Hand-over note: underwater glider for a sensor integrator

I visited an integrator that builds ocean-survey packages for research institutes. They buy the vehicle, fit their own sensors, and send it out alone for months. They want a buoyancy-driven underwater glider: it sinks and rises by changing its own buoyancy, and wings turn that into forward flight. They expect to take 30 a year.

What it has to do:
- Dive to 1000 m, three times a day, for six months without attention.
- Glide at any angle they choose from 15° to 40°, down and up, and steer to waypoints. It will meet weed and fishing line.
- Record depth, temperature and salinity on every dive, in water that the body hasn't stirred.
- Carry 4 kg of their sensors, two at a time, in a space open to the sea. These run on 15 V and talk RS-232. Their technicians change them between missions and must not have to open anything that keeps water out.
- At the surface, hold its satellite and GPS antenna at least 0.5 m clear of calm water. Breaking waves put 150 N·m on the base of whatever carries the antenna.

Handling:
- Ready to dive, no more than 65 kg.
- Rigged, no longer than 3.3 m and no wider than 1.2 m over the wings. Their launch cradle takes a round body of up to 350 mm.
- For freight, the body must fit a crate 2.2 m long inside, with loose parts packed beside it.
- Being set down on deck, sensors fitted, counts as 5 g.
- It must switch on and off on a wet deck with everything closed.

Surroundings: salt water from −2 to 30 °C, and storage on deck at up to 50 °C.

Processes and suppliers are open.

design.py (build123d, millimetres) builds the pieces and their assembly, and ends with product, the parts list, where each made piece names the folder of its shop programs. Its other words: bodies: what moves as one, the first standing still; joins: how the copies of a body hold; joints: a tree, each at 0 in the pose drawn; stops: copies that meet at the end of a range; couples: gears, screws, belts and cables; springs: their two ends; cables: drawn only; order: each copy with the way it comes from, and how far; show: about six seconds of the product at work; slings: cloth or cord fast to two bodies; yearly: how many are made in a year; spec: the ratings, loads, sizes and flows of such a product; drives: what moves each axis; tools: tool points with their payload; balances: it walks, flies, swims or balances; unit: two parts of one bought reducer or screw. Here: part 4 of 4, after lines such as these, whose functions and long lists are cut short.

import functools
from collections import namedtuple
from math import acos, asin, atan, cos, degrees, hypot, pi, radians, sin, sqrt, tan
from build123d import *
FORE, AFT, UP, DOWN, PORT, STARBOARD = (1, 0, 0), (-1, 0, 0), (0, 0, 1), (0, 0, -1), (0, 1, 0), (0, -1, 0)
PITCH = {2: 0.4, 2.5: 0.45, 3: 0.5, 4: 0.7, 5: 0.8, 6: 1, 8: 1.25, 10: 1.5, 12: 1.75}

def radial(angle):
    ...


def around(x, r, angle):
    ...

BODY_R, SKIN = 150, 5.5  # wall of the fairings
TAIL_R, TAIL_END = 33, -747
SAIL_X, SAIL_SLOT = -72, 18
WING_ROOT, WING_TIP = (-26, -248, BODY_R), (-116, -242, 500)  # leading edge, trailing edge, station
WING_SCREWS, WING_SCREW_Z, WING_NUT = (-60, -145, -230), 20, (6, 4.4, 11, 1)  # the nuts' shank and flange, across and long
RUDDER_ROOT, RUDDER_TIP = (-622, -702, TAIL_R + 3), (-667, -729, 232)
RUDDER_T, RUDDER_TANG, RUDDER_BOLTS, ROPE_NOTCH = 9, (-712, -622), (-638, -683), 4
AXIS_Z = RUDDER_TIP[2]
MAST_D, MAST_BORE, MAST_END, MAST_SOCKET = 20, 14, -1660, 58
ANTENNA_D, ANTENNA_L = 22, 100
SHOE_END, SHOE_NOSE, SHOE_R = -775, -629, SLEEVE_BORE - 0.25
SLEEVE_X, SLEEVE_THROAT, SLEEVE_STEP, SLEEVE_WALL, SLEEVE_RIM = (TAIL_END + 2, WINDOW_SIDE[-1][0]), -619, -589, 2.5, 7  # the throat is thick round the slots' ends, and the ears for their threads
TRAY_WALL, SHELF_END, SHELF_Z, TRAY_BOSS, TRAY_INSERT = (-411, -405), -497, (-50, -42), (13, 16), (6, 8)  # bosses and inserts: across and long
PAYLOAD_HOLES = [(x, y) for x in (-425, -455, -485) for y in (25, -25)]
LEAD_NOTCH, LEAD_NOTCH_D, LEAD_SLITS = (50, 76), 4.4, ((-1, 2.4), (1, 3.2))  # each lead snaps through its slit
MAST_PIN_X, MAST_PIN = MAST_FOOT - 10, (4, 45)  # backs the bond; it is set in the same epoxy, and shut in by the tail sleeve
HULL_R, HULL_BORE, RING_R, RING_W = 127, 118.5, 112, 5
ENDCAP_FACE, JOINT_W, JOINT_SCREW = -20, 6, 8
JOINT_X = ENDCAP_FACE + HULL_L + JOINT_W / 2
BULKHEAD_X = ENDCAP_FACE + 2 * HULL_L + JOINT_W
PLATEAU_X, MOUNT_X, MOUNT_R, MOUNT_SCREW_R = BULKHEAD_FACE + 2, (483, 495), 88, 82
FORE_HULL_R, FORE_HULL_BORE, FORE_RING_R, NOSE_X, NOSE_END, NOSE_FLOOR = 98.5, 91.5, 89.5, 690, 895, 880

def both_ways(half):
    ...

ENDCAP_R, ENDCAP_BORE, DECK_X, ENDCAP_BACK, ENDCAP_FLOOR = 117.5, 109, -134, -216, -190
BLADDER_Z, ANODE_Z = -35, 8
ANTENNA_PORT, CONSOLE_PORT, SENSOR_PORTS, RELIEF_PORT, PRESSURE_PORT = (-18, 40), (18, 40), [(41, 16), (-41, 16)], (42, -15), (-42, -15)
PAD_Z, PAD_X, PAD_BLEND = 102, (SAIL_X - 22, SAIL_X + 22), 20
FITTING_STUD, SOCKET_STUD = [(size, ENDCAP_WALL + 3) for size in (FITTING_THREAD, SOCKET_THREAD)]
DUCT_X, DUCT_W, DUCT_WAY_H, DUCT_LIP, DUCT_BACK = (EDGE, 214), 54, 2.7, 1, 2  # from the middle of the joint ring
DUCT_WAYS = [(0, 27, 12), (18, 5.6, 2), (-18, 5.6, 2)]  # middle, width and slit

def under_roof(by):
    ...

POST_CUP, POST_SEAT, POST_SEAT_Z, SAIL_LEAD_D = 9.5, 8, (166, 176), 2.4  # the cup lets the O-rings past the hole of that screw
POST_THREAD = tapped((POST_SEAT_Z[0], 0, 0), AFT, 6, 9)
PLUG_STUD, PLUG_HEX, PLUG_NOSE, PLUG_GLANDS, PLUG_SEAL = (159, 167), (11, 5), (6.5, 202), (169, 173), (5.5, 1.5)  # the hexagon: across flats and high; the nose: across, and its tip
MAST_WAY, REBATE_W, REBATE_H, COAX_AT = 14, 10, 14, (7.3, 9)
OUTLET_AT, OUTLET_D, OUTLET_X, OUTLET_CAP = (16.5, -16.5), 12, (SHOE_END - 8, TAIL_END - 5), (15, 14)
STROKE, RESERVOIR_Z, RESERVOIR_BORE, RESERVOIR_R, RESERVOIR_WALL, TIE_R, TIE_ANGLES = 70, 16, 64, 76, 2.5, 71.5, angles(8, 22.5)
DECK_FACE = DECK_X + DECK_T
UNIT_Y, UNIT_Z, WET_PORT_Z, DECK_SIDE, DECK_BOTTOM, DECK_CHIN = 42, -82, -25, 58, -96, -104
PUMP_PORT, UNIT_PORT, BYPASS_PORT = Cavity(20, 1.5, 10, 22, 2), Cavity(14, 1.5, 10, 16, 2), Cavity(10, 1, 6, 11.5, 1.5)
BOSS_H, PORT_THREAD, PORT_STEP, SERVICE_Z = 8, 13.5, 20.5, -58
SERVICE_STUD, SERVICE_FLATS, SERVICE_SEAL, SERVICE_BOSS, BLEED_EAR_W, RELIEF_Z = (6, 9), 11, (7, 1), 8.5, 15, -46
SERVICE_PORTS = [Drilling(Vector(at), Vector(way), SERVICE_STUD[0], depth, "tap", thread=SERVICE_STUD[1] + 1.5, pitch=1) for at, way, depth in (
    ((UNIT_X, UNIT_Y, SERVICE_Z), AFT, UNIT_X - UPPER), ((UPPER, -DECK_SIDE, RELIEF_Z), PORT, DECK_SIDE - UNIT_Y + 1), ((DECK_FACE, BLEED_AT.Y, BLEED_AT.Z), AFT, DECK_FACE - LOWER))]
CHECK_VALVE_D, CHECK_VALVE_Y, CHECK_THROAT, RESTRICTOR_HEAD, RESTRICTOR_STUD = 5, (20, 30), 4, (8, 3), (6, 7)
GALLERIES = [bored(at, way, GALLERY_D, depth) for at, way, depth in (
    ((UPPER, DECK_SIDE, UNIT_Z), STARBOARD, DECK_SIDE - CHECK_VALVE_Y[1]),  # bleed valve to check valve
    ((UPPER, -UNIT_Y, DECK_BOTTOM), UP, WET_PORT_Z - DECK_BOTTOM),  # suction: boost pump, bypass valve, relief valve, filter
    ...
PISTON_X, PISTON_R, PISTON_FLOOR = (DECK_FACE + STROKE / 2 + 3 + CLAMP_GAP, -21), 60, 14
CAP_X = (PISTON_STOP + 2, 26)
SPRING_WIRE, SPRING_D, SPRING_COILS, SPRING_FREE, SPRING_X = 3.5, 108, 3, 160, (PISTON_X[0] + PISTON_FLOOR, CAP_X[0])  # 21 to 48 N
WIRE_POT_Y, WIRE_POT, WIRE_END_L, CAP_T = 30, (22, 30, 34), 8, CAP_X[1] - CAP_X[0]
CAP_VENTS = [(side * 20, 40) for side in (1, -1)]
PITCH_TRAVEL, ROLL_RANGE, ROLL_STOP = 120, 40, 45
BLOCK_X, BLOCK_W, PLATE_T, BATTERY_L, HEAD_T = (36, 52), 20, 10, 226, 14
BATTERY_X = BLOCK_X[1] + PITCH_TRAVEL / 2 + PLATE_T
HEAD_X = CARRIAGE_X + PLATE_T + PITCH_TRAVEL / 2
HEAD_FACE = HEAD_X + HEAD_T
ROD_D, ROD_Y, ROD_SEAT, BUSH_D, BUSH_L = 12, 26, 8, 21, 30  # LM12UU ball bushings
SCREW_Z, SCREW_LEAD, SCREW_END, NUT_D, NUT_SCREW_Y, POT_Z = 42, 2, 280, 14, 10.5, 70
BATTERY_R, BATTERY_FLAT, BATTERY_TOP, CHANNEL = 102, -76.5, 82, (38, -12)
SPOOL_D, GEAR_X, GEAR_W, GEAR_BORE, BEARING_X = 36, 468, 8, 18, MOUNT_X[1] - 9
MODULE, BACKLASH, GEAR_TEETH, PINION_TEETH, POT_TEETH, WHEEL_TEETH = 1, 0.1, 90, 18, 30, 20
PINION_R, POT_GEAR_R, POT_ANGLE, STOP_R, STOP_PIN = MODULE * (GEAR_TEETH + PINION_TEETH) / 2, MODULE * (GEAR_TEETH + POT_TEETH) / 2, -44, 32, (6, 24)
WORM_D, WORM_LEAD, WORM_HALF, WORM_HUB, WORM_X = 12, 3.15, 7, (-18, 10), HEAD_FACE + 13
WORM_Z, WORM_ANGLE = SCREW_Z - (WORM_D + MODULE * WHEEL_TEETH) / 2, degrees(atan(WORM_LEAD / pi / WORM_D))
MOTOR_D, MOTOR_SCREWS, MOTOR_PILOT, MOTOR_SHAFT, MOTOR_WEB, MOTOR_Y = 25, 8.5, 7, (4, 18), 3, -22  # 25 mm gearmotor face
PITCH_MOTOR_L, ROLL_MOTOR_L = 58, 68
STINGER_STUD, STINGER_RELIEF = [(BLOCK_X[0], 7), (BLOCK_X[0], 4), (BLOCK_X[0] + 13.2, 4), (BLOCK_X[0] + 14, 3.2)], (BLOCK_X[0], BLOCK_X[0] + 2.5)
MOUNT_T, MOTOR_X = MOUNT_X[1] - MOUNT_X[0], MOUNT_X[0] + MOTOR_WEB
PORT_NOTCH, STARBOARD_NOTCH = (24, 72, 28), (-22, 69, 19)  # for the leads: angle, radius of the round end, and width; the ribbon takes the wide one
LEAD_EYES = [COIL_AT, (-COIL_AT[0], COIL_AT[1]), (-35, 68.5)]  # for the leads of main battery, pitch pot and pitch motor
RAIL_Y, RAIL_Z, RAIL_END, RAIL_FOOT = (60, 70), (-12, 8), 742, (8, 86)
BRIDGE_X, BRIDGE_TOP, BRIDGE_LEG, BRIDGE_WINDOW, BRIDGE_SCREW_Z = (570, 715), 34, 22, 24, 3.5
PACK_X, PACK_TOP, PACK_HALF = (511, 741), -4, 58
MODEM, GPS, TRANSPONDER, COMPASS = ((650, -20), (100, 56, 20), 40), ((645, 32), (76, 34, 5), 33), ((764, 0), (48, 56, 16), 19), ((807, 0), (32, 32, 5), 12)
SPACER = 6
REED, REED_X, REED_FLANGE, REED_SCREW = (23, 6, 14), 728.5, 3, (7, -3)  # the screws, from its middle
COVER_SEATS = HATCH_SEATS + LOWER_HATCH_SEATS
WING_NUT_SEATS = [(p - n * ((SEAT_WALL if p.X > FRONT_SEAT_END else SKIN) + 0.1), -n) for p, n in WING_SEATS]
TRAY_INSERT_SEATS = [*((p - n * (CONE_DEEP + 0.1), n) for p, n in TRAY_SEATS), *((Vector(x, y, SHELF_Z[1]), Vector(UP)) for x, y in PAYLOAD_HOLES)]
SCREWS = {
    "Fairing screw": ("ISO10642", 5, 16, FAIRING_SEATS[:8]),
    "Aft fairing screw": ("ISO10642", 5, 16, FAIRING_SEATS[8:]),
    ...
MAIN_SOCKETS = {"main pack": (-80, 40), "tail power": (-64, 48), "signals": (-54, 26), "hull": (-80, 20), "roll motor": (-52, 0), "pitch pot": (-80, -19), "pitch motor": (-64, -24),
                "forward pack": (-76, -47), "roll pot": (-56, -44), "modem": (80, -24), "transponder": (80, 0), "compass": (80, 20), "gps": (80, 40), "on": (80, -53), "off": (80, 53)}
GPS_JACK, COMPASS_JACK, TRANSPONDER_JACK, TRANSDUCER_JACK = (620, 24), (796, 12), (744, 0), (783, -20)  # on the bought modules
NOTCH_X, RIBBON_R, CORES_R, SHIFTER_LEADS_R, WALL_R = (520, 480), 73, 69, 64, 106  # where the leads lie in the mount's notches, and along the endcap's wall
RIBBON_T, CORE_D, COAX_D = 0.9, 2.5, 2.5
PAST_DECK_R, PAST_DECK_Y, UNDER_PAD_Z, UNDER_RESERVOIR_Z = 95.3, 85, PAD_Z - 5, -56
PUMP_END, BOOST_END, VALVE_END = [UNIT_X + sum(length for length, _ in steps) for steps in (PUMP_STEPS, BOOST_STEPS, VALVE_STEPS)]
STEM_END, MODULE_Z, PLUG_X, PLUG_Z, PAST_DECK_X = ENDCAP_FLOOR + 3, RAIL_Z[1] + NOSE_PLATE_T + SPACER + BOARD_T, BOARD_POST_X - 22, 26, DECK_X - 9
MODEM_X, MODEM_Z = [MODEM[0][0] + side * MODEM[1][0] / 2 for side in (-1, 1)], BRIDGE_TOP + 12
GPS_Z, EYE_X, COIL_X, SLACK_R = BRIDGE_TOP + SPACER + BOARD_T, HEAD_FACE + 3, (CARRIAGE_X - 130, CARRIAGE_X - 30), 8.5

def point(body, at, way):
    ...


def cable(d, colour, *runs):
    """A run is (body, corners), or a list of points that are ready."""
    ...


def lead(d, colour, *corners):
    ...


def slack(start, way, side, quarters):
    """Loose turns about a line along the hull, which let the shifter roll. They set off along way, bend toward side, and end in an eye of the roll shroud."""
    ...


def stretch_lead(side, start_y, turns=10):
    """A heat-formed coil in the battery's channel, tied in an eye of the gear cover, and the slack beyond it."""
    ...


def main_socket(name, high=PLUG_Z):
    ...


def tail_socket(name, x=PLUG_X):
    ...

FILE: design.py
def through_ducts(y, r, angle):
    """From the bulkhead's opening aft through a notch of the mount, at r and angle, and through both ducts at y."""
    way = [*under_roof(DUCT_WAY_H / 2)[1:3], (DUCT_X[1] + 8, RING_R - DUCT_WAY_H / 2)]
    return [*(around(x, r, angle) for x in NOTCH_X), *((JOINT_X - dx, y, sqrt(at**2 - y**2)) for dx, at in [(JOINT_X - BULKHEAD_X, WALL_R), *both_ways(way)])]


def looped_back(y, name, end, corner, aside=0):
    """On into the endcap and forward again: with this loop it is plugged in while the endcap stands off the hull."""
    return [(end, y, sqrt((WALL_R - 3) ** 2 - y**2)), *((end, *at) for at in corner), *(Vector(at) + Vector(0, aside, 0) for at in tail_socket(name, end))]


def from_shifter(angle, name):
    """Through a notch of the shifter's mount to the main board."""
    notch = [around(x, SHIFTER_LEADS_R, angle) for x in (MOUNT_X[0] - 2, PLATEAU_X + 4)]
    return "hull", [*notch, *main_socket(name, notch[0].Z - 8)]


def past_tray(side, port):
    """From a connector of the endcap through a notch of the payload tray's wall, and down the side of the bay into the tail sleeve."""
    y, z = side * LEAD_NOTCH[0], LEAD_NOTCH[1]
    return [(ENDCAP_BACK - 40, *port), (ENDCAP_BACK - 60, *port), (TRAY_WALL[1] + 30, y, z), (TRAY_WALL[0] - 8, y, z), (SHELF_END + 30, side * 70, 30), (SLEEVE_X[1], side * 34, 8)]


def from_stem(at, name, x, z):
    """Across the dome at x, past the manifold at the height z, and out of the endcap's mouth; it is laid before the engine goes in."""
    return [(STEM_END, *at), (x, *at), (x, -PAST_DECK_Y, z), (DECK_FACE + 60, -PAST_DECK_Y, z), *tail_socket(name, PLUG_X - 25)]


def service_coil():
    """The transducer's lead lies coiled in the nose, and reaches its socket while the nose stands clear of the tray."""
    first, (y, z), turns = NOSE_FLOOR - 13, (-9, 20), 4
    coil = [point("hull", around(first - 1.7 * k, z, -90 * k) + Vector(0, y, 0), radial(-90 * k - 90) + Vector(-0.05, 0, 0)) for k in range(4 * turns + 1)]
    return [point("hull", (NOSE_FLOOR - 2, 0, 0), AFT), point("hull", (first + 2, 0, 10), UP), *coil]


def over_bridge_end(start, name):
    """From a module on the bridge round its end, and under it to the main board."""
    return [start, (BRIDGE_X[1] + 12, *start[1:]), (BRIDGE_X[1] + 12, start[1], PLUG_Z), *main_socket(name)]


# Supply: two 15 V lithium packs with diodes of their own, fused at 7 A and joined on the main board; one MOSFET switches everything.
#   A latch holds it on or off. A magnet held to the nose for a second or two sets it by the starboard reed sensor and clears it by the port one; a knock that shuts a reed for 5 ms moves it by 1%.
#   15 V rail, 5 A on cores of 0.5 mm2: pitch driver (limited to 0.55 A), roll driver (0.45 A), modem (0.6 A), transponder, and behind a 6.3 A fuse the tail board (4.1 A).
#   The controller runs one drive at a time. There is no stop button: the magnet on the port side cuts all power.
#   3.3 V rail, 0.2 A, always on: controller, flash, potentiometers, the console's RS-232 driver, and the sensor for the hull's pressure and humidity.
#   5 V rail, 1 A, from a step-down converter that runs only for GPS and compass. The tail board has a switched 5 V of its own for pressure sensor, oil sensors and sail.
#   Main board: pitch motor, roll motor, pitch pot and roll pot, each on a lead of its own; modem, GPS, compass, transponder and hull strap. It counts the sail's two frequencies.
#   Tail board: a fuse and a MOSFET each for main pump (3 A, cut off at 4 A), boost pump (0.6 A) and bleed valve (0.5 A); a 24-bit converter for pressure, oil sensors and the pump's shunt amplifier;
#   RS-232 for the sensor sockets. The console's lead passes through it to the socket in the antenna shoe. The plugs of the sail and of the supply each fit one socket only.
#   The ribbon, the two cores of the tail's power and the coax are pressed into the ducts before the shifter goes in.
CABLES = [
    cable(2.6, "red", stretch_lead(1, CHANNEL[0] + 0.7), from_shifter(PORT_NOTCH[0] - 2, "main pack")),
    cable(2, "grey", stretch_lead(-1, -5), from_shifter(STARBOARD_NOTCH[0] + 3, "pitch pot")),
    cable(2, "black", [point("shifter", (WORM_X - 3, LEAD_EYES[2][0] - 2 * SLACK_R, WORM_Z + 12), UP), *slack((WORM_X - 3, LEAD_EYES[2][0] - 2 * SLACK_R, LEAD_EYES[2][1] - SLACK_R), UP, PORT, 9)],
          from_shifter(STARBOARD_NOTCH[0] - 3, "pitch motor")),
    lead(2, "black", (MOTOR_X + ROLL_MOTOR_L, 0, PINION_R), *main_socket("roll motor", PINION_R)),
    lead(2, "grey", around(MOTOR_X + 16, POT_GEAR_R, POT_ANGLE), *main_socket("roll pot", around(0, POT_GEAR_R, POT_ANGLE).Z)),
    *(lead(2, colour, *(Vector(at) + Vector(0, side * 2, 0) for at in [*((PACK_X[0] + 8, MAIN_SOCKETS["forward pack"][1], z) for z in (PACK_TOP, PLUG_Z)), *main_socket("forward pack")]))
      for side, colour in ((1, "red"), (-1, "black"))),
    lead(1.5, "green", (PLATEAU_X + 0.8, 0, MOUNT_SCREW_R - 9), (PLATEAU_X + 12, 0, MOUNT_SCREW_R - 9), *main_socket("hull", MOUNT_SCREW_R - 9)),
    *(lead(CORE_D, colour, *(Vector(at) + Vector(0, aside, 0) for at in main_socket("tail power", 54)[::-1]), *through_ducts(DUCT_WAYS[1][0] + aside, CORES_R, PORT_NOTCH[0] + aside),
           *looped_back(DUCT_WAYS[1][0] + aside, "power", aside - 22, [(56 + aside, 70 + aside), (73 + aside, 30)], pin)) for aside, pin, colour in ((1.4, 4, "red"), (-1.4, -4, "black"))),
    lead(RIBBON_T, "grey", *main_socket("signals", 66)[::-1], *through_ducts(0, RIBBON_R, PORT_NOTCH[0]), *looped_back(0, "signals", -40, [(40, 90), (76, 62)])),  # a flat ribbon of 20 cores, 25.4 wide
    lead(COAX_D, "black", (MODEM_X[0], -30, MODEM_Z), (MODEM_X[0] - 22, -30, MODEM_Z), (MODEM_X[0] - 46, -27, 65), *through_ducts(DUCT_WAYS[2][0], CORES_R + 1, STARBOARD_NOTCH[0]),
         around(ENDCAP_FACE, WALL_R, -11), *(around(x, r, STARBOARD_NOTCH[0]) for x, r in ((PAD_X[1] + 5, WALL_R), (PAD_X[0], WALL_R), (DECK_FACE - 4, PAST_DECK_R), (PAST_DECK_X, PAST_DECK_R))),
         (DECK_X - 16, *ANTENNA_PORT), (STEM_END, *ANTENNA_PORT)),
    lead(3, "black", *past_tray(-1, ANTENNA_PORT), (SHOE_NOSE + 30, *COAX_AT), (RUDDER_BOLTS[1] - 5, *COAX_AT), (RUDDER_TANG[0] + 3, 6.7, 1.8),
         *((MAST_PIN_X + x, 4.3, 1) for x in (5, -8)), (SHOE_END, 0, 0), (MAST_END + 30, 0, 0)),
    lead(4, "black", *past_tray(1, CONSOLE_PORT), *((x, OUTLET_AT[0] - 1.5, OUTLET_AT[1] + 1.5) for x in (SHOE_NOSE + 30, OUTLET_X[1] + 8)), (OUTLET_X[1], *OUTLET_AT)),
    *(lead(2, "black", *((REED_X + REED[0] / 2 + x, side * (RAIL_Y[1] + REED[1] / 2), 0) for x in (0, 10)), (RAIL_END + 8, side * 66, PLUG_Z), (RAIL_END - 12, MAIN_SOCKETS[name][1], PLUG_Z), *main_socket(name))
      for side, name in ((-1, "on"), (1, "off"))),
    lead(2.4, "grey", *over_bridge_end((MODEM_X[1], MAIN_SOCKETS["modem"][1], MODEM_Z), "modem")),
    lead(2, "grey", *over_bridge_end((GPS[0][0] + GPS[1][0] / 2, MAIN_SOCKETS["gps"][1], GPS_Z - 0.8), "gps")),
    lead(1.8, "black", (GPS_JACK[0], MODEM[0][1] + MODEM[1][1] / 2, MODEM_Z + 4), (*GPS_JACK, MODEM_Z + 4), (*GPS_JACK, GPS_Z)),
    lead(2, "grey", (*COMPASS_JACK, MODULE_Z), (*COMPASS_JACK, PLUG_Z), (COMPASS_JACK[0] - 21, MAIN_SOCKETS["compass"][1], PLUG_Z), *main_socket("compass")),
    lead(2, "grey", (*TRANSPONDER_JACK, MODULE_Z), (*TRANSPONDER_JACK, PLUG_Z), *main_socket("transponder")),
    cable(2.4, "black", service_coil(), ("hull", [(NOSE_FLOOR - 52, TRANSDUCER_JACK[1], PLUG_Z), (NOSE_FLOOR - 70, TRANSDUCER_JACK[1], PLUG_Z + 4), (*TRANSDUCER_JACK, PLUG_Z + 4), (*TRANSDUCER_JACK, MODULE_Z)])),
    lead(SAIL_LEAD_D, "black", (SAIL_X, 0, PLUG_STUD[0]), (SAIL_X, 0, UNDER_PAD_Z), (-10, 0, UNDER_PAD_Z), (-10, -60, 76), *tail_socket("sail", -10)),
    lead(2.4, "red", (PUMP_END, 0, UNIT_Z), (PUMP_END + 10, 0, UNIT_Z), (PUMP_END + 10, 66, -62), (PLUG_X, 66, -62), *tail_socket("pump")),
    lead(2, "red", (BOOST_END, -UNIT_Y, UNIT_Z), (BOOST_END + 10, -UNIT_Y, UNIT_Z), *((BOOST_END + 10, y, UNDER_RESERVOIR_Z) for y in (-30, 60)), *tail_socket("boost", BOOST_END + 10)),
    lead(2, "blue", (VALVE_END, UNIT_Y, UNIT_Z), (VALVE_END + 10, UNIT_Y, UNIT_Z), *tail_socket("valve", VALVE_END + 10)),
    *(lead(2, "grey", (CAP_X[0] - 11, y, RESERVOIR_Z + WIRE_POT[2] / 2), *((at, y, RESERVOIR_Z + z) for at in (CAP_X[0] - 11, x)), (x, -78, RESERVOIR_Z + z + 2), (back, -78, RESERVOIR_Z + z + 2), *tail_socket(name, back))
      for (y, z), name, x, back in zip(CAP_VENTS, ("port oil", "starboard oil"), (CAP_X[1] + 12, CAP_X[1] + 9), (PLUG_X, PLUG_X - 4))),
    *(lead(2, "grey", *from_stem(at, name, DECK_X - 21 - 3 * k, 32 - 7 * k))
      for k, (at, name) in enumerate(zip((CONSOLE_PORT, *SENSOR_PORTS, PRESSURE_PORT), ("console", "port sensor", "starboard sensor", "pressure")))),
    # The draw wires of the oil sensors
    *({"d": 0.6, "finish": "stainless steel", "through": [point("hull", (CAP_X[0] - WIRE_POT[0], y, RESERVOIR_Z), AFT), point("piston", (PISTON_X[0] + PISTON_FLOOR + WIRE_END_L, y, RESERVOIR_Z), AFT)]}
      for y in (WIRE_POT_Y, -WIRE_POT_Y)),
]


# ---------------------------------------------------------------- product
def made(folder, material, finish, *threads):
    return {"folder": folder, "material": material, "finish": finish, **({"threads": list(threads)} if threads else {})}


def bought(name, finish, grams=None, *threads, **more):
    return {"bought": name, "finish": finish, **({"grams": grams} if grams else {}), **({"threads": list(threads)} if threads else {}), **more}


def thread(male, d, start, end, pitch=None):
    return {"male": male, "d": d, "pitch": pitch or PITCH[d], "from": list(start), "to": list(end)}


def stem(d, pitch, start, end):
    return thread(True, d, (start, 0, 0), (end, 0, 0), pitch)


def cartridge_stem(port):
    return stem(port.thread, port.pitch, 0, 0.5 - PORT_THREAD)


def feet(module):
    return [thread(False, 3, (side * module[2], 0, 0), (side * module[2], 0, SPACER)) for side in (1, -1)]


def oring(size):
    return bought(f"ORING {size}", "black rubber", material="rubber NBR")


def every(name, count=None, first=1):
    return [f"{name}-{k}" for k in range(first, (count or len(SCREWS[name][3])) + 1)]


def put(names, way=None, travel=0, path=None):
    names = [names] if isinstance(names, str) else names
    return {"put": names, **({"from": [round(v, 4) for v in way], "travel": travel} if way is not None else {}), **({"path": [[round(v, 2) for v in move] for move in path]} if path else {})}


def drive(name, last=None, first=1, travel=None, then=None):
    """A step for each screw; then: the move that takes it on from there, out of a hollow."""
    _, _, length, seats = SCREWS[name]
    return [put(copy, path=[way * (length + 3), then]) if then else put(copy, way, travel or length + 30) for copy, (_, way) in zip(every(name, last, first), seats[first - 1:])]


def group(name, *steps):
    return {"group": name, "steps": list(steps)}


def hinge(name, on, moves, at, axis=FORE, **more):
    return {"name": name, "type": "hinge", "on": on, "moves": moves, "at": [at[0], at[1], at[2] + AXIS_Z], "axis": list(axis), **more}


def slide(name, on, moves, at, travel):
    return {**hinge(name, on, moves, at), "type": "slide", "range": [-travel / 2, travel / 2]}


ALUMINIUM, OLIVE, YELLOW, CHARCOAL, STEEL = "aluminium 6061-T6", "#5a5840 anodised aluminium", "#fdd400 plastic", "#38383b paint", "stainless steel"
FITTING_STEM, SOCKET_STEM, SERVICE_STEM = [stem(size, 1, 0, length) for size, length in (FITTING_STUD, SOCKET_STUD, SERVICE_STUD)]
MOTOR_FACE = [thread(False, 3, (0, side * MOTOR_SCREWS, 0), (-6.5, side * MOTOR_SCREWS, 0)) for side in (1, -1)]
ROLL_MOTOR = "brushed DC motor 25 mm with 850:1 gearhead, 15 V 6 W, 10 rpm, 1 N m"
PITCH_MOTOR = "brushed DC motor 25 mm with 3.8:1 gearhead, 15 V 8 W, 3000 rpm, 20 mN m"
BALL_SCREW, ROLL_POT, PITCH_POT = "ball screw 8 x 2 with flange nut, end machined", "rotary potentiometer 10k, 340 degrees", "linear potentiometer 10k, 127 mm stroke"
NOSE_WAY = Vector(3 * BODY_R, 0, 0)
SERVICE_FITTINGS = ["Fill valve-1", "Oil relief valve-1", "Air bleed screw-1"]
CARTRIDGES = {"Bypass valve": ("Bypass seal-1", "Bypass nose seal-1"), "Main pump": ("Pump seal-1", "Nose seal-1"), "Boost pump": ("Cartridge seal-1", "Nose seal-2"),
              "Bleed valve": ("Cartridge seal-2", "Nose seal-3")}

product = {
    "name": "Underwater glider",
    "yearly": 30,
    "balances": True,
    "pieces": {
        "Forward fairing": made("forward_fairing", "HDPE", YELLOW),
        "Aft fairing": made("aft_fairing", "HDPE", YELLOW),
        "Upper hatch": made("hatch", "HDPE", "#38383b plastic"),
        "Lower hatch": made("hatch", "HDPE", YELLOW),
        "Wing": made("wing", "PA12", CHARCOAL),
        "Rudder": made("rudder", "phenolic laminate", CHARCOAL),
        "Tail sleeve": made("tail_sleeve", "stainless steel 2205", STEEL),
        "Payload tray": made("payload_tray", "PA12", "black plastic"),
        "Antenna shoe": made("antenna_shoe", "PA12", CHARCOAL),
        "Sail post": made("sail_post", "stainless steel 316", STEEL),
        "Sail strut": made("sail_strut", "PA12", "#a4a5a9 paint"),
        "Sail guard": made("sail_guard", "titanium grade 2", "#a4a5a9 paint"),
        "Weed wire": made("weed_wire", "stainless steel 316", STEEL),
        "Endcap": made("endcap", ALUMINIUM, OLIVE),
        "Battery hull": made("battery_hull", ALUMINIUM, OLIVE),
        "Joint ring": made("joint_ring", ALUMINIUM, OLIVE),
        "Bulkhead": made("bulkhead", ALUMINIUM, OLIVE),
        "Electronics hull": made("electronics_hull", ALUMINIUM, OLIVE),
        "Nose hull": made("nose_hull", ALUMINIUM, OLIVE),
        "Cable duct": made("cable_duct", "PA12", "white plastic"),
        "Anode": made("anode", "zinc", "zinc"),
        "Manifold": made("manifold", ALUMINIUM, "aluminium"),
        "Reservoir cylinder": made("reservoir_cylinder", ALUMINIUM, "aluminium"),
        "Reservoir bonnet": made("reservoir_bonnet", ALUMINIUM, "aluminium"),
        "Reservoir piston": made("reservoir_piston", "acetal (POM)", "white plastic"),
        "Piston spring": made("piston_spring", "stainless steel 304", STEEL),
        "Diaphragm retainer": made("diaphragm_retainer", ALUMINIUM, "aluminium"),
        "Tail board": made("tail_board", "FR4", "green plastic"),
        "Shifter mount": made("shifter_mount", ALUMINIUM, "aluminium"),
        "Roll keeper": made("roll_keeper", "stainless steel 316", STEEL),
        "Roll pinion": made("roll_pinion", "stainless steel 303", STEEL),
        "Pot pinion": made("pot_pinion", "brass C360", "brass"),
        "Roll gear": made("roll_gear", "brass C360", "brass"),
        "Roll shroud": made("roll_shroud", "PA12", "black plastic"),
        "Roll shaft": made("roll_shaft", ALUMINIUM, "aluminium"),
        "Shifter head": made("shifter_head", ALUMINIUM, "aluminium"),
        "Stinger block": made("stinger_block", ALUMINIUM, "aluminium", thread(False, 8, (BLOCK_X[0], 0, 0), (BLOCK_X[1], 0, 0))),
        "Stinger": made("stinger", "stainless steel 303", STEEL, stem(8, 1.25, STINGER_RELIEF[1], BLOCK_X[0] + 14)),
        "Screw keeper": made("screw_keeper", "stainless steel 316", STEEL),
        "Worm wheel": made("worm_wheel", "phosphor bronze", "bronze"),
        "Worm": made("worm", "stainless steel 303", STEEL),
        "Motor bracket": made("motor_bracket", ALUMINIUM, "aluminium"),
        "Gear cover": made("gear_cover", "PA12", "black plastic"),
        "Carriage plate": made("carriage_plate", ALUMINIUM, "aluminium"),
        "Battery end plate": made("battery_end_plate", ALUMINIUM, "aluminium"),
        "Battery rail": made("battery_rail", ALUMINIUM, "aluminium"),
        "Roll weight": made("roll_weight", "brass C360", "brass"),
        "Port rail": made("port_rail", ALUMINIUM, "black anodised aluminium"),
        "Starboard rail": made("starboard_rail", ALUMINIUM, "black anodised aluminium"),
        "Cradle": made("cradle", "aluminium 5052-H32", "black anodised aluminium"),
        "Bridge": made("bridge", "aluminium 5052-H32", "black anodised aluminium"),
        "Nose plate": made("nose_plate", "aluminium 5052-H32", "aluminium"),
        "Main board": made("main_board", "FR4", "green plastic"),
        "Mast": bought("glass-epoxy tube G10, 20 x 14, cut to length", "#c8231e paint", 275, material="FR4"),
        "Antenna": bought("potted GPS and Iridium antenna, 1000 m, with lead and 12 mm plug", "#2b2b2e plastic", 70),
        "CT cell": bought("flow-through conductivity and temperature cell, 5 V, potted with its two oscillators, frequency outputs, moulded right-angle wet-mate plug", "dark grey plastic", 28),
        "Sail connector": bought("glass-sealed wet-mate bulkhead connector, 4 pins, 350 bar open face, M6 stem, with lead", STEEL, 12, stem(POST_THREAD.d, 1, *PLUG_STUD[::-1])),
        "Transducer": bought("acoustic transducer 12 kHz, 1000 m, M16 x 1.5 stem", "black rubber", 430, stem(16, 1.5, NOSE_END, NOSE_FLOOR - 2)),
        "Antenna connector": bought("coaxial bulkhead connector with its plug, 1000 m", STEEL, 45, FITTING_STEM),
        "Relief valve": bought("pressure relief and vacuum valve, stainless 316", STEEL, 30, FITTING_STEM),
        "Pressure sensor": bought("pressure sensor 0 to 110 bar, 5 V, ratiometric", STEEL, 60, FITTING_STEM),
        "Sensor socket": bought("wet-mate bulkhead connector, 4 pins, M6 stem", STEEL, 30, SOCKET_STEM),
        "Console connector": bought("wet-mate bulkhead connector, 4 pins, M6 stem, with the plug of an extension lead", STEEL, 45, SOCKET_STEM),
        "Console outlet": bought("wet-mate in-line socket 12 mm, 4 pins, on its extension lead", "black rubber", 10),
        "Outlet cap": bought("wet-mate dummy cap", "black rubber", 2, material="rubber CR"),
        "Dummy plug": bought("wet-mate dummy plug", "black rubber", 8, material="rubber CR"),
        "Bladder": bought("accumulator bladder 1 l with anti-extrusion button and M16 x 1.5 stem", "black rubber", 290, stem(16, 1.5, ENDCAP_FLOOR - 2, ENDCAP_FLOOR + 11)),
        "Main pump": bought("axial piston pump 0.02 cm3, 110 bar, with brushed motor 15 V 45 W", STEEL, 950, cartridge_stem(PUMP_PORT)),
        "Boost pump": bought("gear pump 3 bar with brushed motor 15 V 9 W", STEEL, 260, cartridge_stem(UNIT_PORT)),
        "Bleed valve": bought("solenoid cartridge valve 2/2, normally shut, 210 bar, 15 V 8 W", "black plastic", 190, cartridge_stem(UNIT_PORT)),
        "Bypass valve": bought("cartridge relief valve M10 x 1, opens at 3 bar, with reverse free-flow check of 0.05 bar", STEEL, 28, cartridge_stem(BYPASS_PORT)),
        "Check valve": bought("insert check valve 5 mm, 210 bar", STEEL, 1.2),
        "Restrictor": bought("screw-in restrictor M6 with screen, orifice 0.6 mm, 210 bar", STEEL, 3, stem(RESTRICTOR_STUD[0], 1, 0, -RESTRICTOR_STUD[1])),
        "Fill valve": bought("self-sealing test coupling M6 with cap, 400 bar", STEEL, 22, SERVICE_STEM),
        "Oil relief valve": bought("relief valve M6, opens at 2 bar", STEEL, 14, SERVICE_STEM),
        "Air bleed screw": bought("bleed valve M6 with hose nipple", STEEL, 7, SERVICE_STEM),
        "Oil filter": bought("insert filter screen 8 mm, 40 um", STEEL, 2),
        "Gallery plug": bought("expander plug 6 mm, 350 bar", STEEL, 1),
        "Rolling diaphragm": bought("fabric-reinforced rolling diaphragm 128 / 120 mm", "black rubber", 30, material="rubber NBR"),
        "Oil sensor": bought("draw-wire linear potentiometer 10k, 250 mm", "black plastic", 45, *(thread(False, 3, (0, 0, z), (-8, 0, z)) for z in (8, -8))),
        "Wire end": bought("swivelling end fitting of a draw wire, M3", "brass", 1.5, stem(3, 0.5, 0, -6)),
        "Roll motor": bought(ROLL_MOTOR, STEEL, 150, *MOTOR_FACE),
        "Roll motor shaft": bought(ROLL_MOTOR, STEEL, 3),
        "Pitch motor": bought(PITCH_MOTOR, STEEL, 120, *MOTOR_FACE),
        "Pitch motor shaft": bought(PITCH_MOTOR, STEEL, 3),
        "Roll pot": bought(ROLL_POT, "blue plastic", 18, stem(10, 0.75, 0, 8.5)),
        "Roll pot shaft": bought(ROLL_POT, STEEL, 6),
        "Pitch pot": bought(PITCH_POT, "black paint", 50, stem(10, 1, 0, PLATE_T - 1)),
        "Pitch pot rod": bought(PITCH_POT, STEEL, 15, stem(4, 0.7, HEAD_X, HEAD_X + 8)),
        "Ball screw": bought(BALL_SCREW, STEEL, 60, stem(6, 1, WORM_X + GEAR_W / 2 - 1, WORM_X + GEAR_W / 2 + 5)),
        "Ball nut": bought(BALL_SCREW, STEEL, 20),
        "Guide rod": bought("hardened linear shaft 12 h6 x 382, both ends tapped M5", STEEL, 330,
                            *(thread(False, 5, (x, 0, 0), (x + way * 14, 0, 0)) for x, way in ((BLOCK_X[1] - ROD_SEAT, 1), (HEAD_X + ROD_SEAT, -1)))),
        "Ball bushing": bought("linear ball bushing LM12UU", STEEL, 42),
        "Main battery": bought("lithium primary battery pack 15 V 240 Ah, 32 DD cells, with fuse, protection diodes and thermistor", "white plastic", 7300),
        "Forward battery": bought("lithium primary battery pack 15 V 60 Ah, 8 DD cells, with fuse, protection diodes and thermistor", "white plastic", 1900),
        "Modem": bought("Iridium satellite modem 15 V 9 W with antenna switch", "black paint", 190, *feet(MODEM)),
        "GPS receiver": bought("GPS receiver module 5 V 0.2 W", "green plastic", 22, *feet(GPS)),
        "Transponder board": bought("altimeter and transponder module 15 V 1 W", "green plastic", 60, *feet(TRANSPONDER)),
        "Compass": bought("three-axis compass module 5 V 0.2 W", "green plastic", 12, *feet(COMPASS)),
        "Reed sensor": bought("flange-mount reed sensor, normally open, closes at 1.5 mT, with lead", "black plastic", 4),
        "Strap lug": bought("ring terminal M3", "brass", 0.5),
        "Trim lead": bought("lead sheet 5 mm", "grey paint", 3570),
        "Trim foam": bought("syntactic foam block, milled to shape, 0.40 g/cm3, 2000 m", "white plastic", 476),
        "Backup ring": bought("split backup ring AS568-012", "white plastic", 0.1, material="PTFE", flexible=True),
        "Sail face seal": oring("15.6x1.78"),
        "Sail bore seal": oring("9.25x1.78"),
        "Connector seal": oring("5.5x1.5"),
        "Port seal": oring("9.25x1.78"),
        "Socket seal": oring("7.95x1.3"),
        "Transducer seal": oring("30x2.5"),
        "Hull seal": oring("228.2x3.53"),
        "Joint seal": oring("234.5x3.53"),
        "Forward seal": oring("183.7x3.53"),
        "Bladder seal": oring("20x2"),
        "Stem seal": oring("7.5x1.5"),
        "Reservoir seal": oring("130x2"),
        "Nose seal": oring("7.5x1.5"),
        "Pump seal": oring("22x2"),
        "Cartridge seal": oring("16x2"),
        "Bypass seal": oring("11.5x1.5"),
        "Bypass nose seal": oring("3.5x1.5"),
        "Service seal": oring("7x1"),
        **{f"{name} bearing {side}": bought(f"BEARING {size}", STEEL) for name, size in (("Roll", 6002), ("Stinger", 6000), ("Screw", 626)) for side in ("outer", "inner")},
        "Hatch insert": bought("INSERT M4x4", STEEL, material="stainless steel 316"),
        "Shoe insert": bought("INSERT M5x8", STEEL, material="stainless steel 316"),
        "Tray insert": bought("INSERT M5x8", STEEL, material="stainless steel 316"),
        "Wing lock nut": bought("flanged press-in lock nut M4 for plastics, knurled", STEEL, 1.2, thread(False, 4, (0, 0, -WING_NUT[1]), (0, 0, WING_NUT[3])), material="stainless steel 316"),
        "Bladder nut": bought("ISO4035 M16x1.5", STEEL),
        "Roll pot nut": bought("ISO4035 M10x0.75", STEEL),
        "Wheel nut": bought("ISO4035 M6", STEEL),
        "Shaft end washer": bought("large washer ISO 7093, 6.4 x 18 x 1.6", STEEL, 3),
        "Stop pin": bought("ISO2338 6x24", STEEL),
        "Mast pin": bought("ISO2338 4x45", STEEL, material="stainless steel 316"),
        "Bracket dowel": bought("ISO2338 3x20", STEEL),
        **{name: bought(f"{standard} M{d}x{length}", CHARCOAL if name == "Wing screw" else STEEL, material="stainless steel 316") for name, (standard, d, length, _) in SCREWS.items()},
    },
    "bodies": {
        "hull": ["Endcap-1"],
        "shifter": ["Shifter head-1", "Roll shaft-1", "Roll gear-1", "Roll bearing inner-1", "Shaft end washer-1", "Stinger block-1", "Stinger-1", "Stinger bearing inner-1", "Screw keeper-1",
                    "Motor bracket-1", "Pitch motor-1", "Gear cover-1", "Pitch pot rod-1", *every("Guide rod", 2), *every("Screw bearing outer", 2), *every("Bracket dowel", 2),
                    *(copy for name in ("Shaft end screw", "Gear screw", "Head screw", "Rod screw", "Screw keeper screw", "Pitch motor screw", "Bracket screw", "Cover screw") for copy in every(name))],
        "carriage": ["Carriage plate-1", "Battery end plate-1", "Roll weight-1", "Main battery-1", "Ball nut-1", "Pitch pot-1", *every("Battery rail", 2), *every("Ball bushing", 4),
                     *every("Ball nut screw"), *every("Carriage screw")],
        "pitch screw": ["Ball screw-1", "Worm wheel-1", "Wheel nut-1", "Set screw-3", *every("Screw bearing inner", 2)],
        "worm": ["Pitch motor shaft-1", "Worm-1", "Worm set screw-1"],
        "roll pinion": ["Roll motor shaft-1", "Roll pinion-1", "Set screw-1"],
        "pot pinion": ["Roll pot shaft-1", "Pot pinion-1", "Set screw-2"],
        "piston": ["Reservoir piston-1", "Diaphragm retainer-1", "Retainer screw-1", *every("Wire end", 2)],
    },
    "joins": [
        ["Mast-1", "Antenna shoe-1", "glue"], ["Mast pin-1", "Antenna shoe-1", "glue"], ["Antenna-1", "Mast-1", "glue"], ["Sail guard-1", "Sail strut-1", "glue"], ["CT cell-1", "Sail guard-1", "glue"], ["Weed wire-1", "Sail guard-1", "glue"],
        *([copy, "Payload tray-1", "glue"] for copy in every("Trim foam", 2)), ["Console outlet-1", "Antenna shoe-1", "glue"], ["Outlet cap-1", "Console outlet-1", "press"],
        ["Forward battery-1", "Cradle-1", "glue"], ["Trim lead-1", "Nose hull-1", "glue"],  # both are held by adhesive tape
        *([f"Cable duct-{k}", f"Battery hull-{k}", "glue"] for k in (1, 2)),
        *([copy, "Aft fairing-1", "press"] for copy in every("Hatch insert", 16) + every("Wing lock nut", 12)),
        *([copy, "Antenna shoe-1", "press"] for copy in every("Shoe insert", 2)),  # knurled and melted in
        *([copy, "Payload tray-1", "press"] for copy in every("Tray insert", len(TRAY_INSERT_SEATS))),
        *([f"Dummy plug-{k}", f"Sensor socket-{k}", "press"] for k in (1, 2)),
        *([copy, "Manifold-1", "press"] for copy in ("Check valve-1", "Oil filter-1", *every("Gallery plug", len(GALLERIES)))),  # inserts and plugs are then expanded by their own pins
        *([copy, "Carriage plate-1" if k < 2 else "Battery end plate-1", "glue"] for k, copy in enumerate(every("Ball bushing", 4))),  # slow retaining compound, which sets with the carriage on its rods
        ["Stinger bearing outer-1", "Reservoir bonnet-1", "press"], ["Stop pin-1", "Shifter mount-1", "press"], *([copy, "Shifter head-1", "press"] for copy in every("Bracket dowel", 2)),
    ],
    "joints": [
        hinge("roll", "hull", "shifter", (BEARING_X, 0, 0), range=[-ROLL_RANGE, ROLL_RANGE]),
        slide("pitch", "shifter", "carriage", (BATTERY_X + BATTERY_L / 2, 0, 0), PITCH_TRAVEL),
        slide("buoyancy", "hull", "piston", (PISTON_X[1], 0, RESERVOIR_Z), STROKE),
        hinge("pitch screw", "shifter", "pitch screw", (HEAD_FACE, 0, SCREW_Z)),
        hinge("worm", "shifter", "worm", (WORM_X, MOTOR_Y, WORM_Z), PORT),
        hinge("roll pinion", "hull", "roll pinion", (MOTOR_X, 0, PINION_R)),
        hinge("pot pinion", "hull", "pot pinion", tuple(around(MOTOR_X, POT_GEAR_R, POT_ANGLE))),
    ],
    "stops": [
        {"joint": "pitch", "at": PITCH_TRAVEL / 2, "between": ["Carriage plate-1", "Shifter head-1"]},
        {"joint": "pitch", "at": -PITCH_TRAVEL / 2, "between": ["Battery end plate-1", "Stinger block-1"]},
        {"joint": "buoyancy", "at": STROKE / 2, "between": ["Reservoir piston-1", "Reservoir bonnet-1"]},
        {"joint": "buoyancy", "at": -STROKE / 2, "between": ["Diaphragm retainer-1", "Manifold-1"]},
    ],
    "couples": [
        {"follows": "pitch screw", "drive": "pitch", "ratio": -360 / SCREW_LEAD, "between": ["Ball screw-1", "Ball nut-1"], "unit": True},
        {"follows": "worm", "drive": "pitch screw", "ratio": -WHEEL_TEETH, "between": ["Worm-1", "Worm wheel-1"]},
        {"follows": "roll pinion", "drive": "roll", "ratio": -GEAR_TEETH / PINION_TEETH, "between": ["Roll pinion-1", "Roll gear-1"]},
        {"follows": "pot pinion", "drive": "roll", "ratio": -GEAR_TEETH / POT_TEETH, "between": ["Pot pinion-1", "Roll gear-1"]},
    ],
    "slings": [["Rolling diaphragm-1", "hull", "piston"]],  # it rolls between bore and piston, and never comes taut
    "springs": [{"copy": "Piston spring-1", "from": ["piston", [SPRING_X[0], 0, AXIS_Z + RESERVOIR_Z]], "to": ["hull", [SPRING_X[1], 0, AXIS_Z + RESERVOIR_Z]]}],
    "drives": [
        # The peaks are what the drivers' current limits allow
        {"joint": "roll", "by": ["Roll motor-1", "Roll motor shaft-1"], "rated": 4.5, "peak": 5, "speed": 12},
        {"joint": "pitch", "by": ["Pitch motor-1", "Pitch motor shaft-1"], "rated": 400, "peak": 480, "speed": 5},
        {"joint": "buoyancy", "by": ["Reservoir cylinder-1", "Reservoir piston-1"], "rated": 450, "peak": 450, "speed": 0.12},
    ],
    "tools": [{"on": "Payload tray-1", "at": [PAYLOAD_HOLES[2][0], 0, AXIS_Z], "payload_kg": 4}],  # sensors in the flooded aft bay
    "cables": CABLES,
    "order": [
        group("piston", put("Reservoir piston-1"), put("Rolling diaphragm-1", AFT, 40), put("Diaphragm retainer-1", AFT, 20), *drive("Retainer screw")),
        group("bonnet", put("Reservoir bonnet-1"), put(["Stinger bearing outer-1", "Stinger bearing inner-1"], FORE, 20), put(every("Oil sensor", 2), AFT, 110), *drive("Oil sensor screw")),
        *(group(unit, put(f"{unit}-1"), put(seal, AFT, 40), put(nose_seal, AFT, 20)) for unit, (seal, nose_seal) in CARTRIDGES.items()),
        group("engine", put("Manifold-1"), put("Check valve-1", PORT, 70), *(put(copy, -g.along, 70) for copy, g in zip(every("Gallery plug", len(GALLERIES)), GALLERIES)),
              *(put(copy, -port.along, 40) for k, port in enumerate(SERVICE_PORTS) for copy in (f"Service seal-{k + 1}", SERVICE_FITTINGS[k])),
              put(["Oil filter-1", "Restrictor-1"], FORE, 20), put("Reservoir seal-1", FORE, 10), put("Reservoir cylinder-1", FORE, 20), put("@piston", FORE, 20),
              # With the bonnet held clear, the wire ends are drawn out of their sensors through the spring, which hangs in the bonnet, and screwed into the open piston: 220 of their 250 mm
              put(every("Wire end", 2), FORE, 60), put("Piston spring-1", FORE, 50), put("@bonnet", FORE, 100), *drive("Reservoir screw", travel=150), *(put(f"@{unit}", FORE, 170) for unit in CARTRIDGES)),
        group("sail", put("Sail strut-1"), put("Sail guard-1", FORE, 40), put("CT cell-1", FORE, 180), put("Weed wire-1", UP, 30)),
        group("connector", put("Sail connector-1"), *(put(copy, DOWN, 30) for copy in every("Connector seal", 2)[::-1])),
        group("post", put("Sail post-1"), put("@connector", UP, 50), put("Sail bore seal-1", DOWN, 30), put("Backup ring-1", DOWN, 30)),
        group("bladder", put("Bladder-1"), put("Bladder seal-1", FORE, 110), put("Stem seal-1", FORE, 20)),
        group("endcap", put("Endcap-1"), put(every("Port seal", 3) + every("Socket seal", 3), AFT, 10),
              put(["Antenna connector-1", "Relief valve-1", "Pressure sensor-1", "Console connector-1", *every("Sensor socket", 2)], AFT, 40),
              put(every("Dummy plug", 2), AFT, 30), put("Anode-1", AFT, 60), *drive("Anode screw", travel=80), put("@bladder", AFT, 130), put("Bladder nut-1", FORE, 210),
              put("Sail face seal-1", UP, 30), put("@post", UP, 60), *drive("Post screw", travel=100), put("@engine", FORE, 150), *drive("Manifold screw", travel=190),
              # The circuit is now shut. With the bleed valve held open it is pumped empty at the fill valve, takes in degassed oil there until the piston stands 2 mm off its stop
              # with the bladder flat, and is purged at the air bleed screw. The tail board follows, and the endcap's leads are plugged into it in the open
              put("Tail board-1", FORE, 20), *drive("Tail board screw")),
        group("ring", put("Joint ring-1"), put("Joint seal-1", AFT, 20), put("Joint seal-2", FORE, 20)),
        group("forward battery hull", put("Battery hull-2"), put("Cable duct-2", path=[Vector(DOWN) * 20, NOSE_WAY])),
        group("pitch drive", put("Motor bracket-1"), put(["Pitch motor-1", "Pitch motor shaft-1"], STARBOARD, 40), *drive("Pitch motor screw"), put("Worm-1", PORT, 30), *drive("Worm set screw")),

        group("head", put("Shifter head-1"), *(put([f"Screw bearing outer-{k}", f"Screw bearing inner-{k}"], FORE, 20) for k in (1, 2)), put("Screw keeper-1", FORE, 10), *drive("Screw keeper screw"),
              put(every("Guide rod", 2), AFT, 20), *drive("Rod screw", 2), put("Roll shaft-1", FORE, 20), *drive("Head screw", travel=420)),
        group("carriage", put("Carriage plate-1"), put(every("Ball bushing", 2), AFT, 20), put(["Ball screw-1", "Ball nut-1"], AFT, 120), *drive("Ball nut screw", travel=90),
              put(["Pitch pot-1", "Pitch pot rod-1"], AFT, 100), put([*every("Battery rail", 2), "Roll weight-1"], AFT, 200), *drive("Carriage screw", 4, travel=120)),
        group("end plate", put("Battery end plate-1"), put(every("Ball bushing", 4, 3), FORE, 20)),
        group("stinger", put("Stinger block-1"), put("Stinger-1", AFT, 30)),
        group("mount", put("Shifter mount-1"), put(["Roll bearing outer-1", "Roll bearing inner-1"], FORE, 20), put("Roll keeper-1", FORE, 10), *drive("Roll keeper screw"), put("Stop pin-1", AFT, 30),
              put(["Roll motor-1", "Roll motor shaft-1"], FORE, 40), *drive("Roll motor screw"), put(["Roll pot-1", "Roll pot shaft-1"], FORE, 110), put("Roll pot nut-1", AFT, 30),
              put(["Roll pinion-1", "Pot pinion-1"], AFT, 30), *drive("Set screw", 2, travel=110), put("Roll shroud-1", AFT, 40), *drive("Shroud screw")),
        group("shifter", put("@head"), put("@carriage", AFT, 430), put("Worm wheel-1", FORE, 80), put("Wheel nut-1", FORE, 60), *drive("Set screw", 3, 3, travel=60),
              put("@pitch drive", path=[Vector(DOWN) * 0.9, Vector(FORE) * 80]), put(every("Bracket dowel", 2), FORE, 80), *drive("Bracket screw", travel=80),
              put("Gear cover-1", UP, 70), *drive("Cover screw", travel=80),
              put("Roll gear-1", FORE, 40), *drive("Gear screw"),
              put("Main battery-1", AFT, 320), put("@end plate", AFT, 120), *drive("Carriage screw", 8, 5, travel=100), put("@stinger", AFT, 20), *drive("Rod screw", 4, 3, travel=50),
              put("@mount", FORE, 50), put("Shaft end washer-1", FORE, 70), *drive("Shaft end screw", travel=80), put("Bulkhead-1", FORE, 120), *drive("Mount screw", travel=80)),
        group("nose plate", put("Nose plate-1"), put(["Transponder board-1", "Compass-1"], UP, 20), *drive("Module screw", 8, 5)),
        group("bridge", put("Bridge-1"), put(["Modem-1", "GPS receiver-1"], UP, 20), *drive("Module screw", 4, travel=50)),
        group("cradle", put("Cradle-1"), put("Forward battery-1", UP, 80)),
        group("nose", put("Nose hull-1"), put("Transducer seal-1", FORE, 10), put("Transducer-1", FORE, 30), put("Forward seal-2", AFT, 10), put("Electronics hull-1", AFT, 20),
              *drive("Nose screw", travel=210)),
        group("tray", put("Payload tray-1"), *(put(copy, n, 30) for copy, (_, n) in zip(every("Tray insert", len(TRAY_INSERT_SEATS)), TRAY_INSERT_SEATS)), put(every("Trim foam", 2), FORE, 20)),
        group("aft fairing", put("Aft fairing-1"), *(put(copy, n, 90) for copy, (_, n) in zip(every("Hatch insert", 16), COVER_SEATS)),
              *(put(copy, path=[way * 25, NOSE_WAY]) for copy, (_, way) in zip(every("Wing lock nut", 12), WING_NUT_SEATS)),
              put("Tail sleeve-1", FORE, 760), *drive("Sleeve screw"), put("@tray", FORE, 510), *drive("Tray screw"), put("Rudder-1", path=[(0, 0, 2 * TAIL_R), (36, 0, 220), (0, 0, 200)])),
        group("mast", put("Antenna shoe-1"), put(every("Shoe insert", 2), PORT, 20), put("Console outlet-1", FORE, 160), put("Outlet cap-1", AFT, 20), put("Mast-1", AFT, 70), put("Antenna-1", AFT, 50),
              put("Mast pin-1", UP, 70)),
        put("Battery hull-1"), put("Cable duct-1", path=[Vector(DOWN) * 20, NOSE_WAY]), put("@ring", FORE, 40), *drive("Joint screw", 8),
        put("@forward battery hull", FORE, 40), *drive("Joint screw", 16, 9), put("Hull seal-1", AFT, 10), put("@endcap", AFT, 90), *drive("Endcap screw", travel=400),
        put("Hull seal-2", FORE, 10), put("@shifter", FORE, 460), *drive("Bulkhead screw", travel=120),
        put(["Port rail-1", "Starboard rail-1"], FORE, 60), *drive("Rail screw", travel=250), put("Strap lug-1", FORE, 240), *drive("Strap screw", travel=250), put("@cradle", DOWN, 130), *drive("Cradle screw", travel=70),
        put("Reed sensor-1", STARBOARD, 70), put("Reed sensor-2", PORT, 70), *drive("Reed screw", travel=70),
        put("Main board-1", FORE, 230), *drive("Main board screw", travel=130), put("@nose plate", UP, 130), *drive("Nose plate screw", travel=130), put("@bridge", UP, 130), *drive("Bridge screw", travel=70),
        put("Forward seal-1", FORE, 340), put("@nose", FORE, 340), *drive("Rim screw", travel=450), put("Trim lead-1", FORE, 240),
        put("@aft fairing", AFT, 420), *drive("Aft fairing screw"), put("Forward fairing-1", FORE, 1000), *drive("Fairing screw"), put("@mast", AFT, 140), *drive("Rudder bolt"),
        put("@sail", UP, 70), *drive("Sail screw"),
        put("Upper hatch-1", UP, 200), put("Lower hatch-1", DOWN, 200), *drive("Hatch screw", travel=100), put("Wing-1", PORT, 30), put("Wing-2", STARBOARD, 30), *drive("Wing screw", travel=400),
    ],
    "show": [
        {"move": {"buoyancy": STROKE / 2, "pitch": PITCH_TRAVEL / 2}, "seconds": 1.4},
        {"move": {"roll": ROLL_RANGE}, "seconds": 0.8},
        {"move": {"roll": 0}, "seconds": 0.6},
        {"move": {"buoyancy": -STROKE / 2, "pitch": -PITCH_TRAVEL / 2}, "seconds": 1.8},
        {"move": {"roll": -ROLL_RANGE}, "seconds": 0.8},
        {"move": {"roll": 0, "pitch": 0, "buoyancy": 0}, "seconds": 1.0},
    ],
    "spec": {"grams": 53700, "size": [2957, 2 * WING_TIP[2], 2 * RUDDER_TIP[2]], "volts": 15,
             "flows": [{"of": "oil", "bar": 3, "in": [DECK_FACE + 15, 0, AXIS_Z + RESERVOIR_Z], "out": [-320, 0, AXIS_Z + BLADDER_Z], "bore": 2}],  # the boost pressure; past the main pump it is 102 bar
             "loads": [{"in": "Manifold-1", "bar": 102},
                       {"on": "Mast-1", "newtons": 305, "way": list(DOWN), "at": [(SHOE_END + MAST_END - ANTENNA_L) / 2, 0, AXIS_Z]},  # a breaking wave, 150 N m at the shoe
                       {"on": "Payload tray-1", "newtons": 200, "way": list(DOWN), "at": [PAYLOAD_HOLES[2][0], 0, AXIS_Z + SHELF_Z[1]]}]},  # the payload, set down on deck at 5 g
}
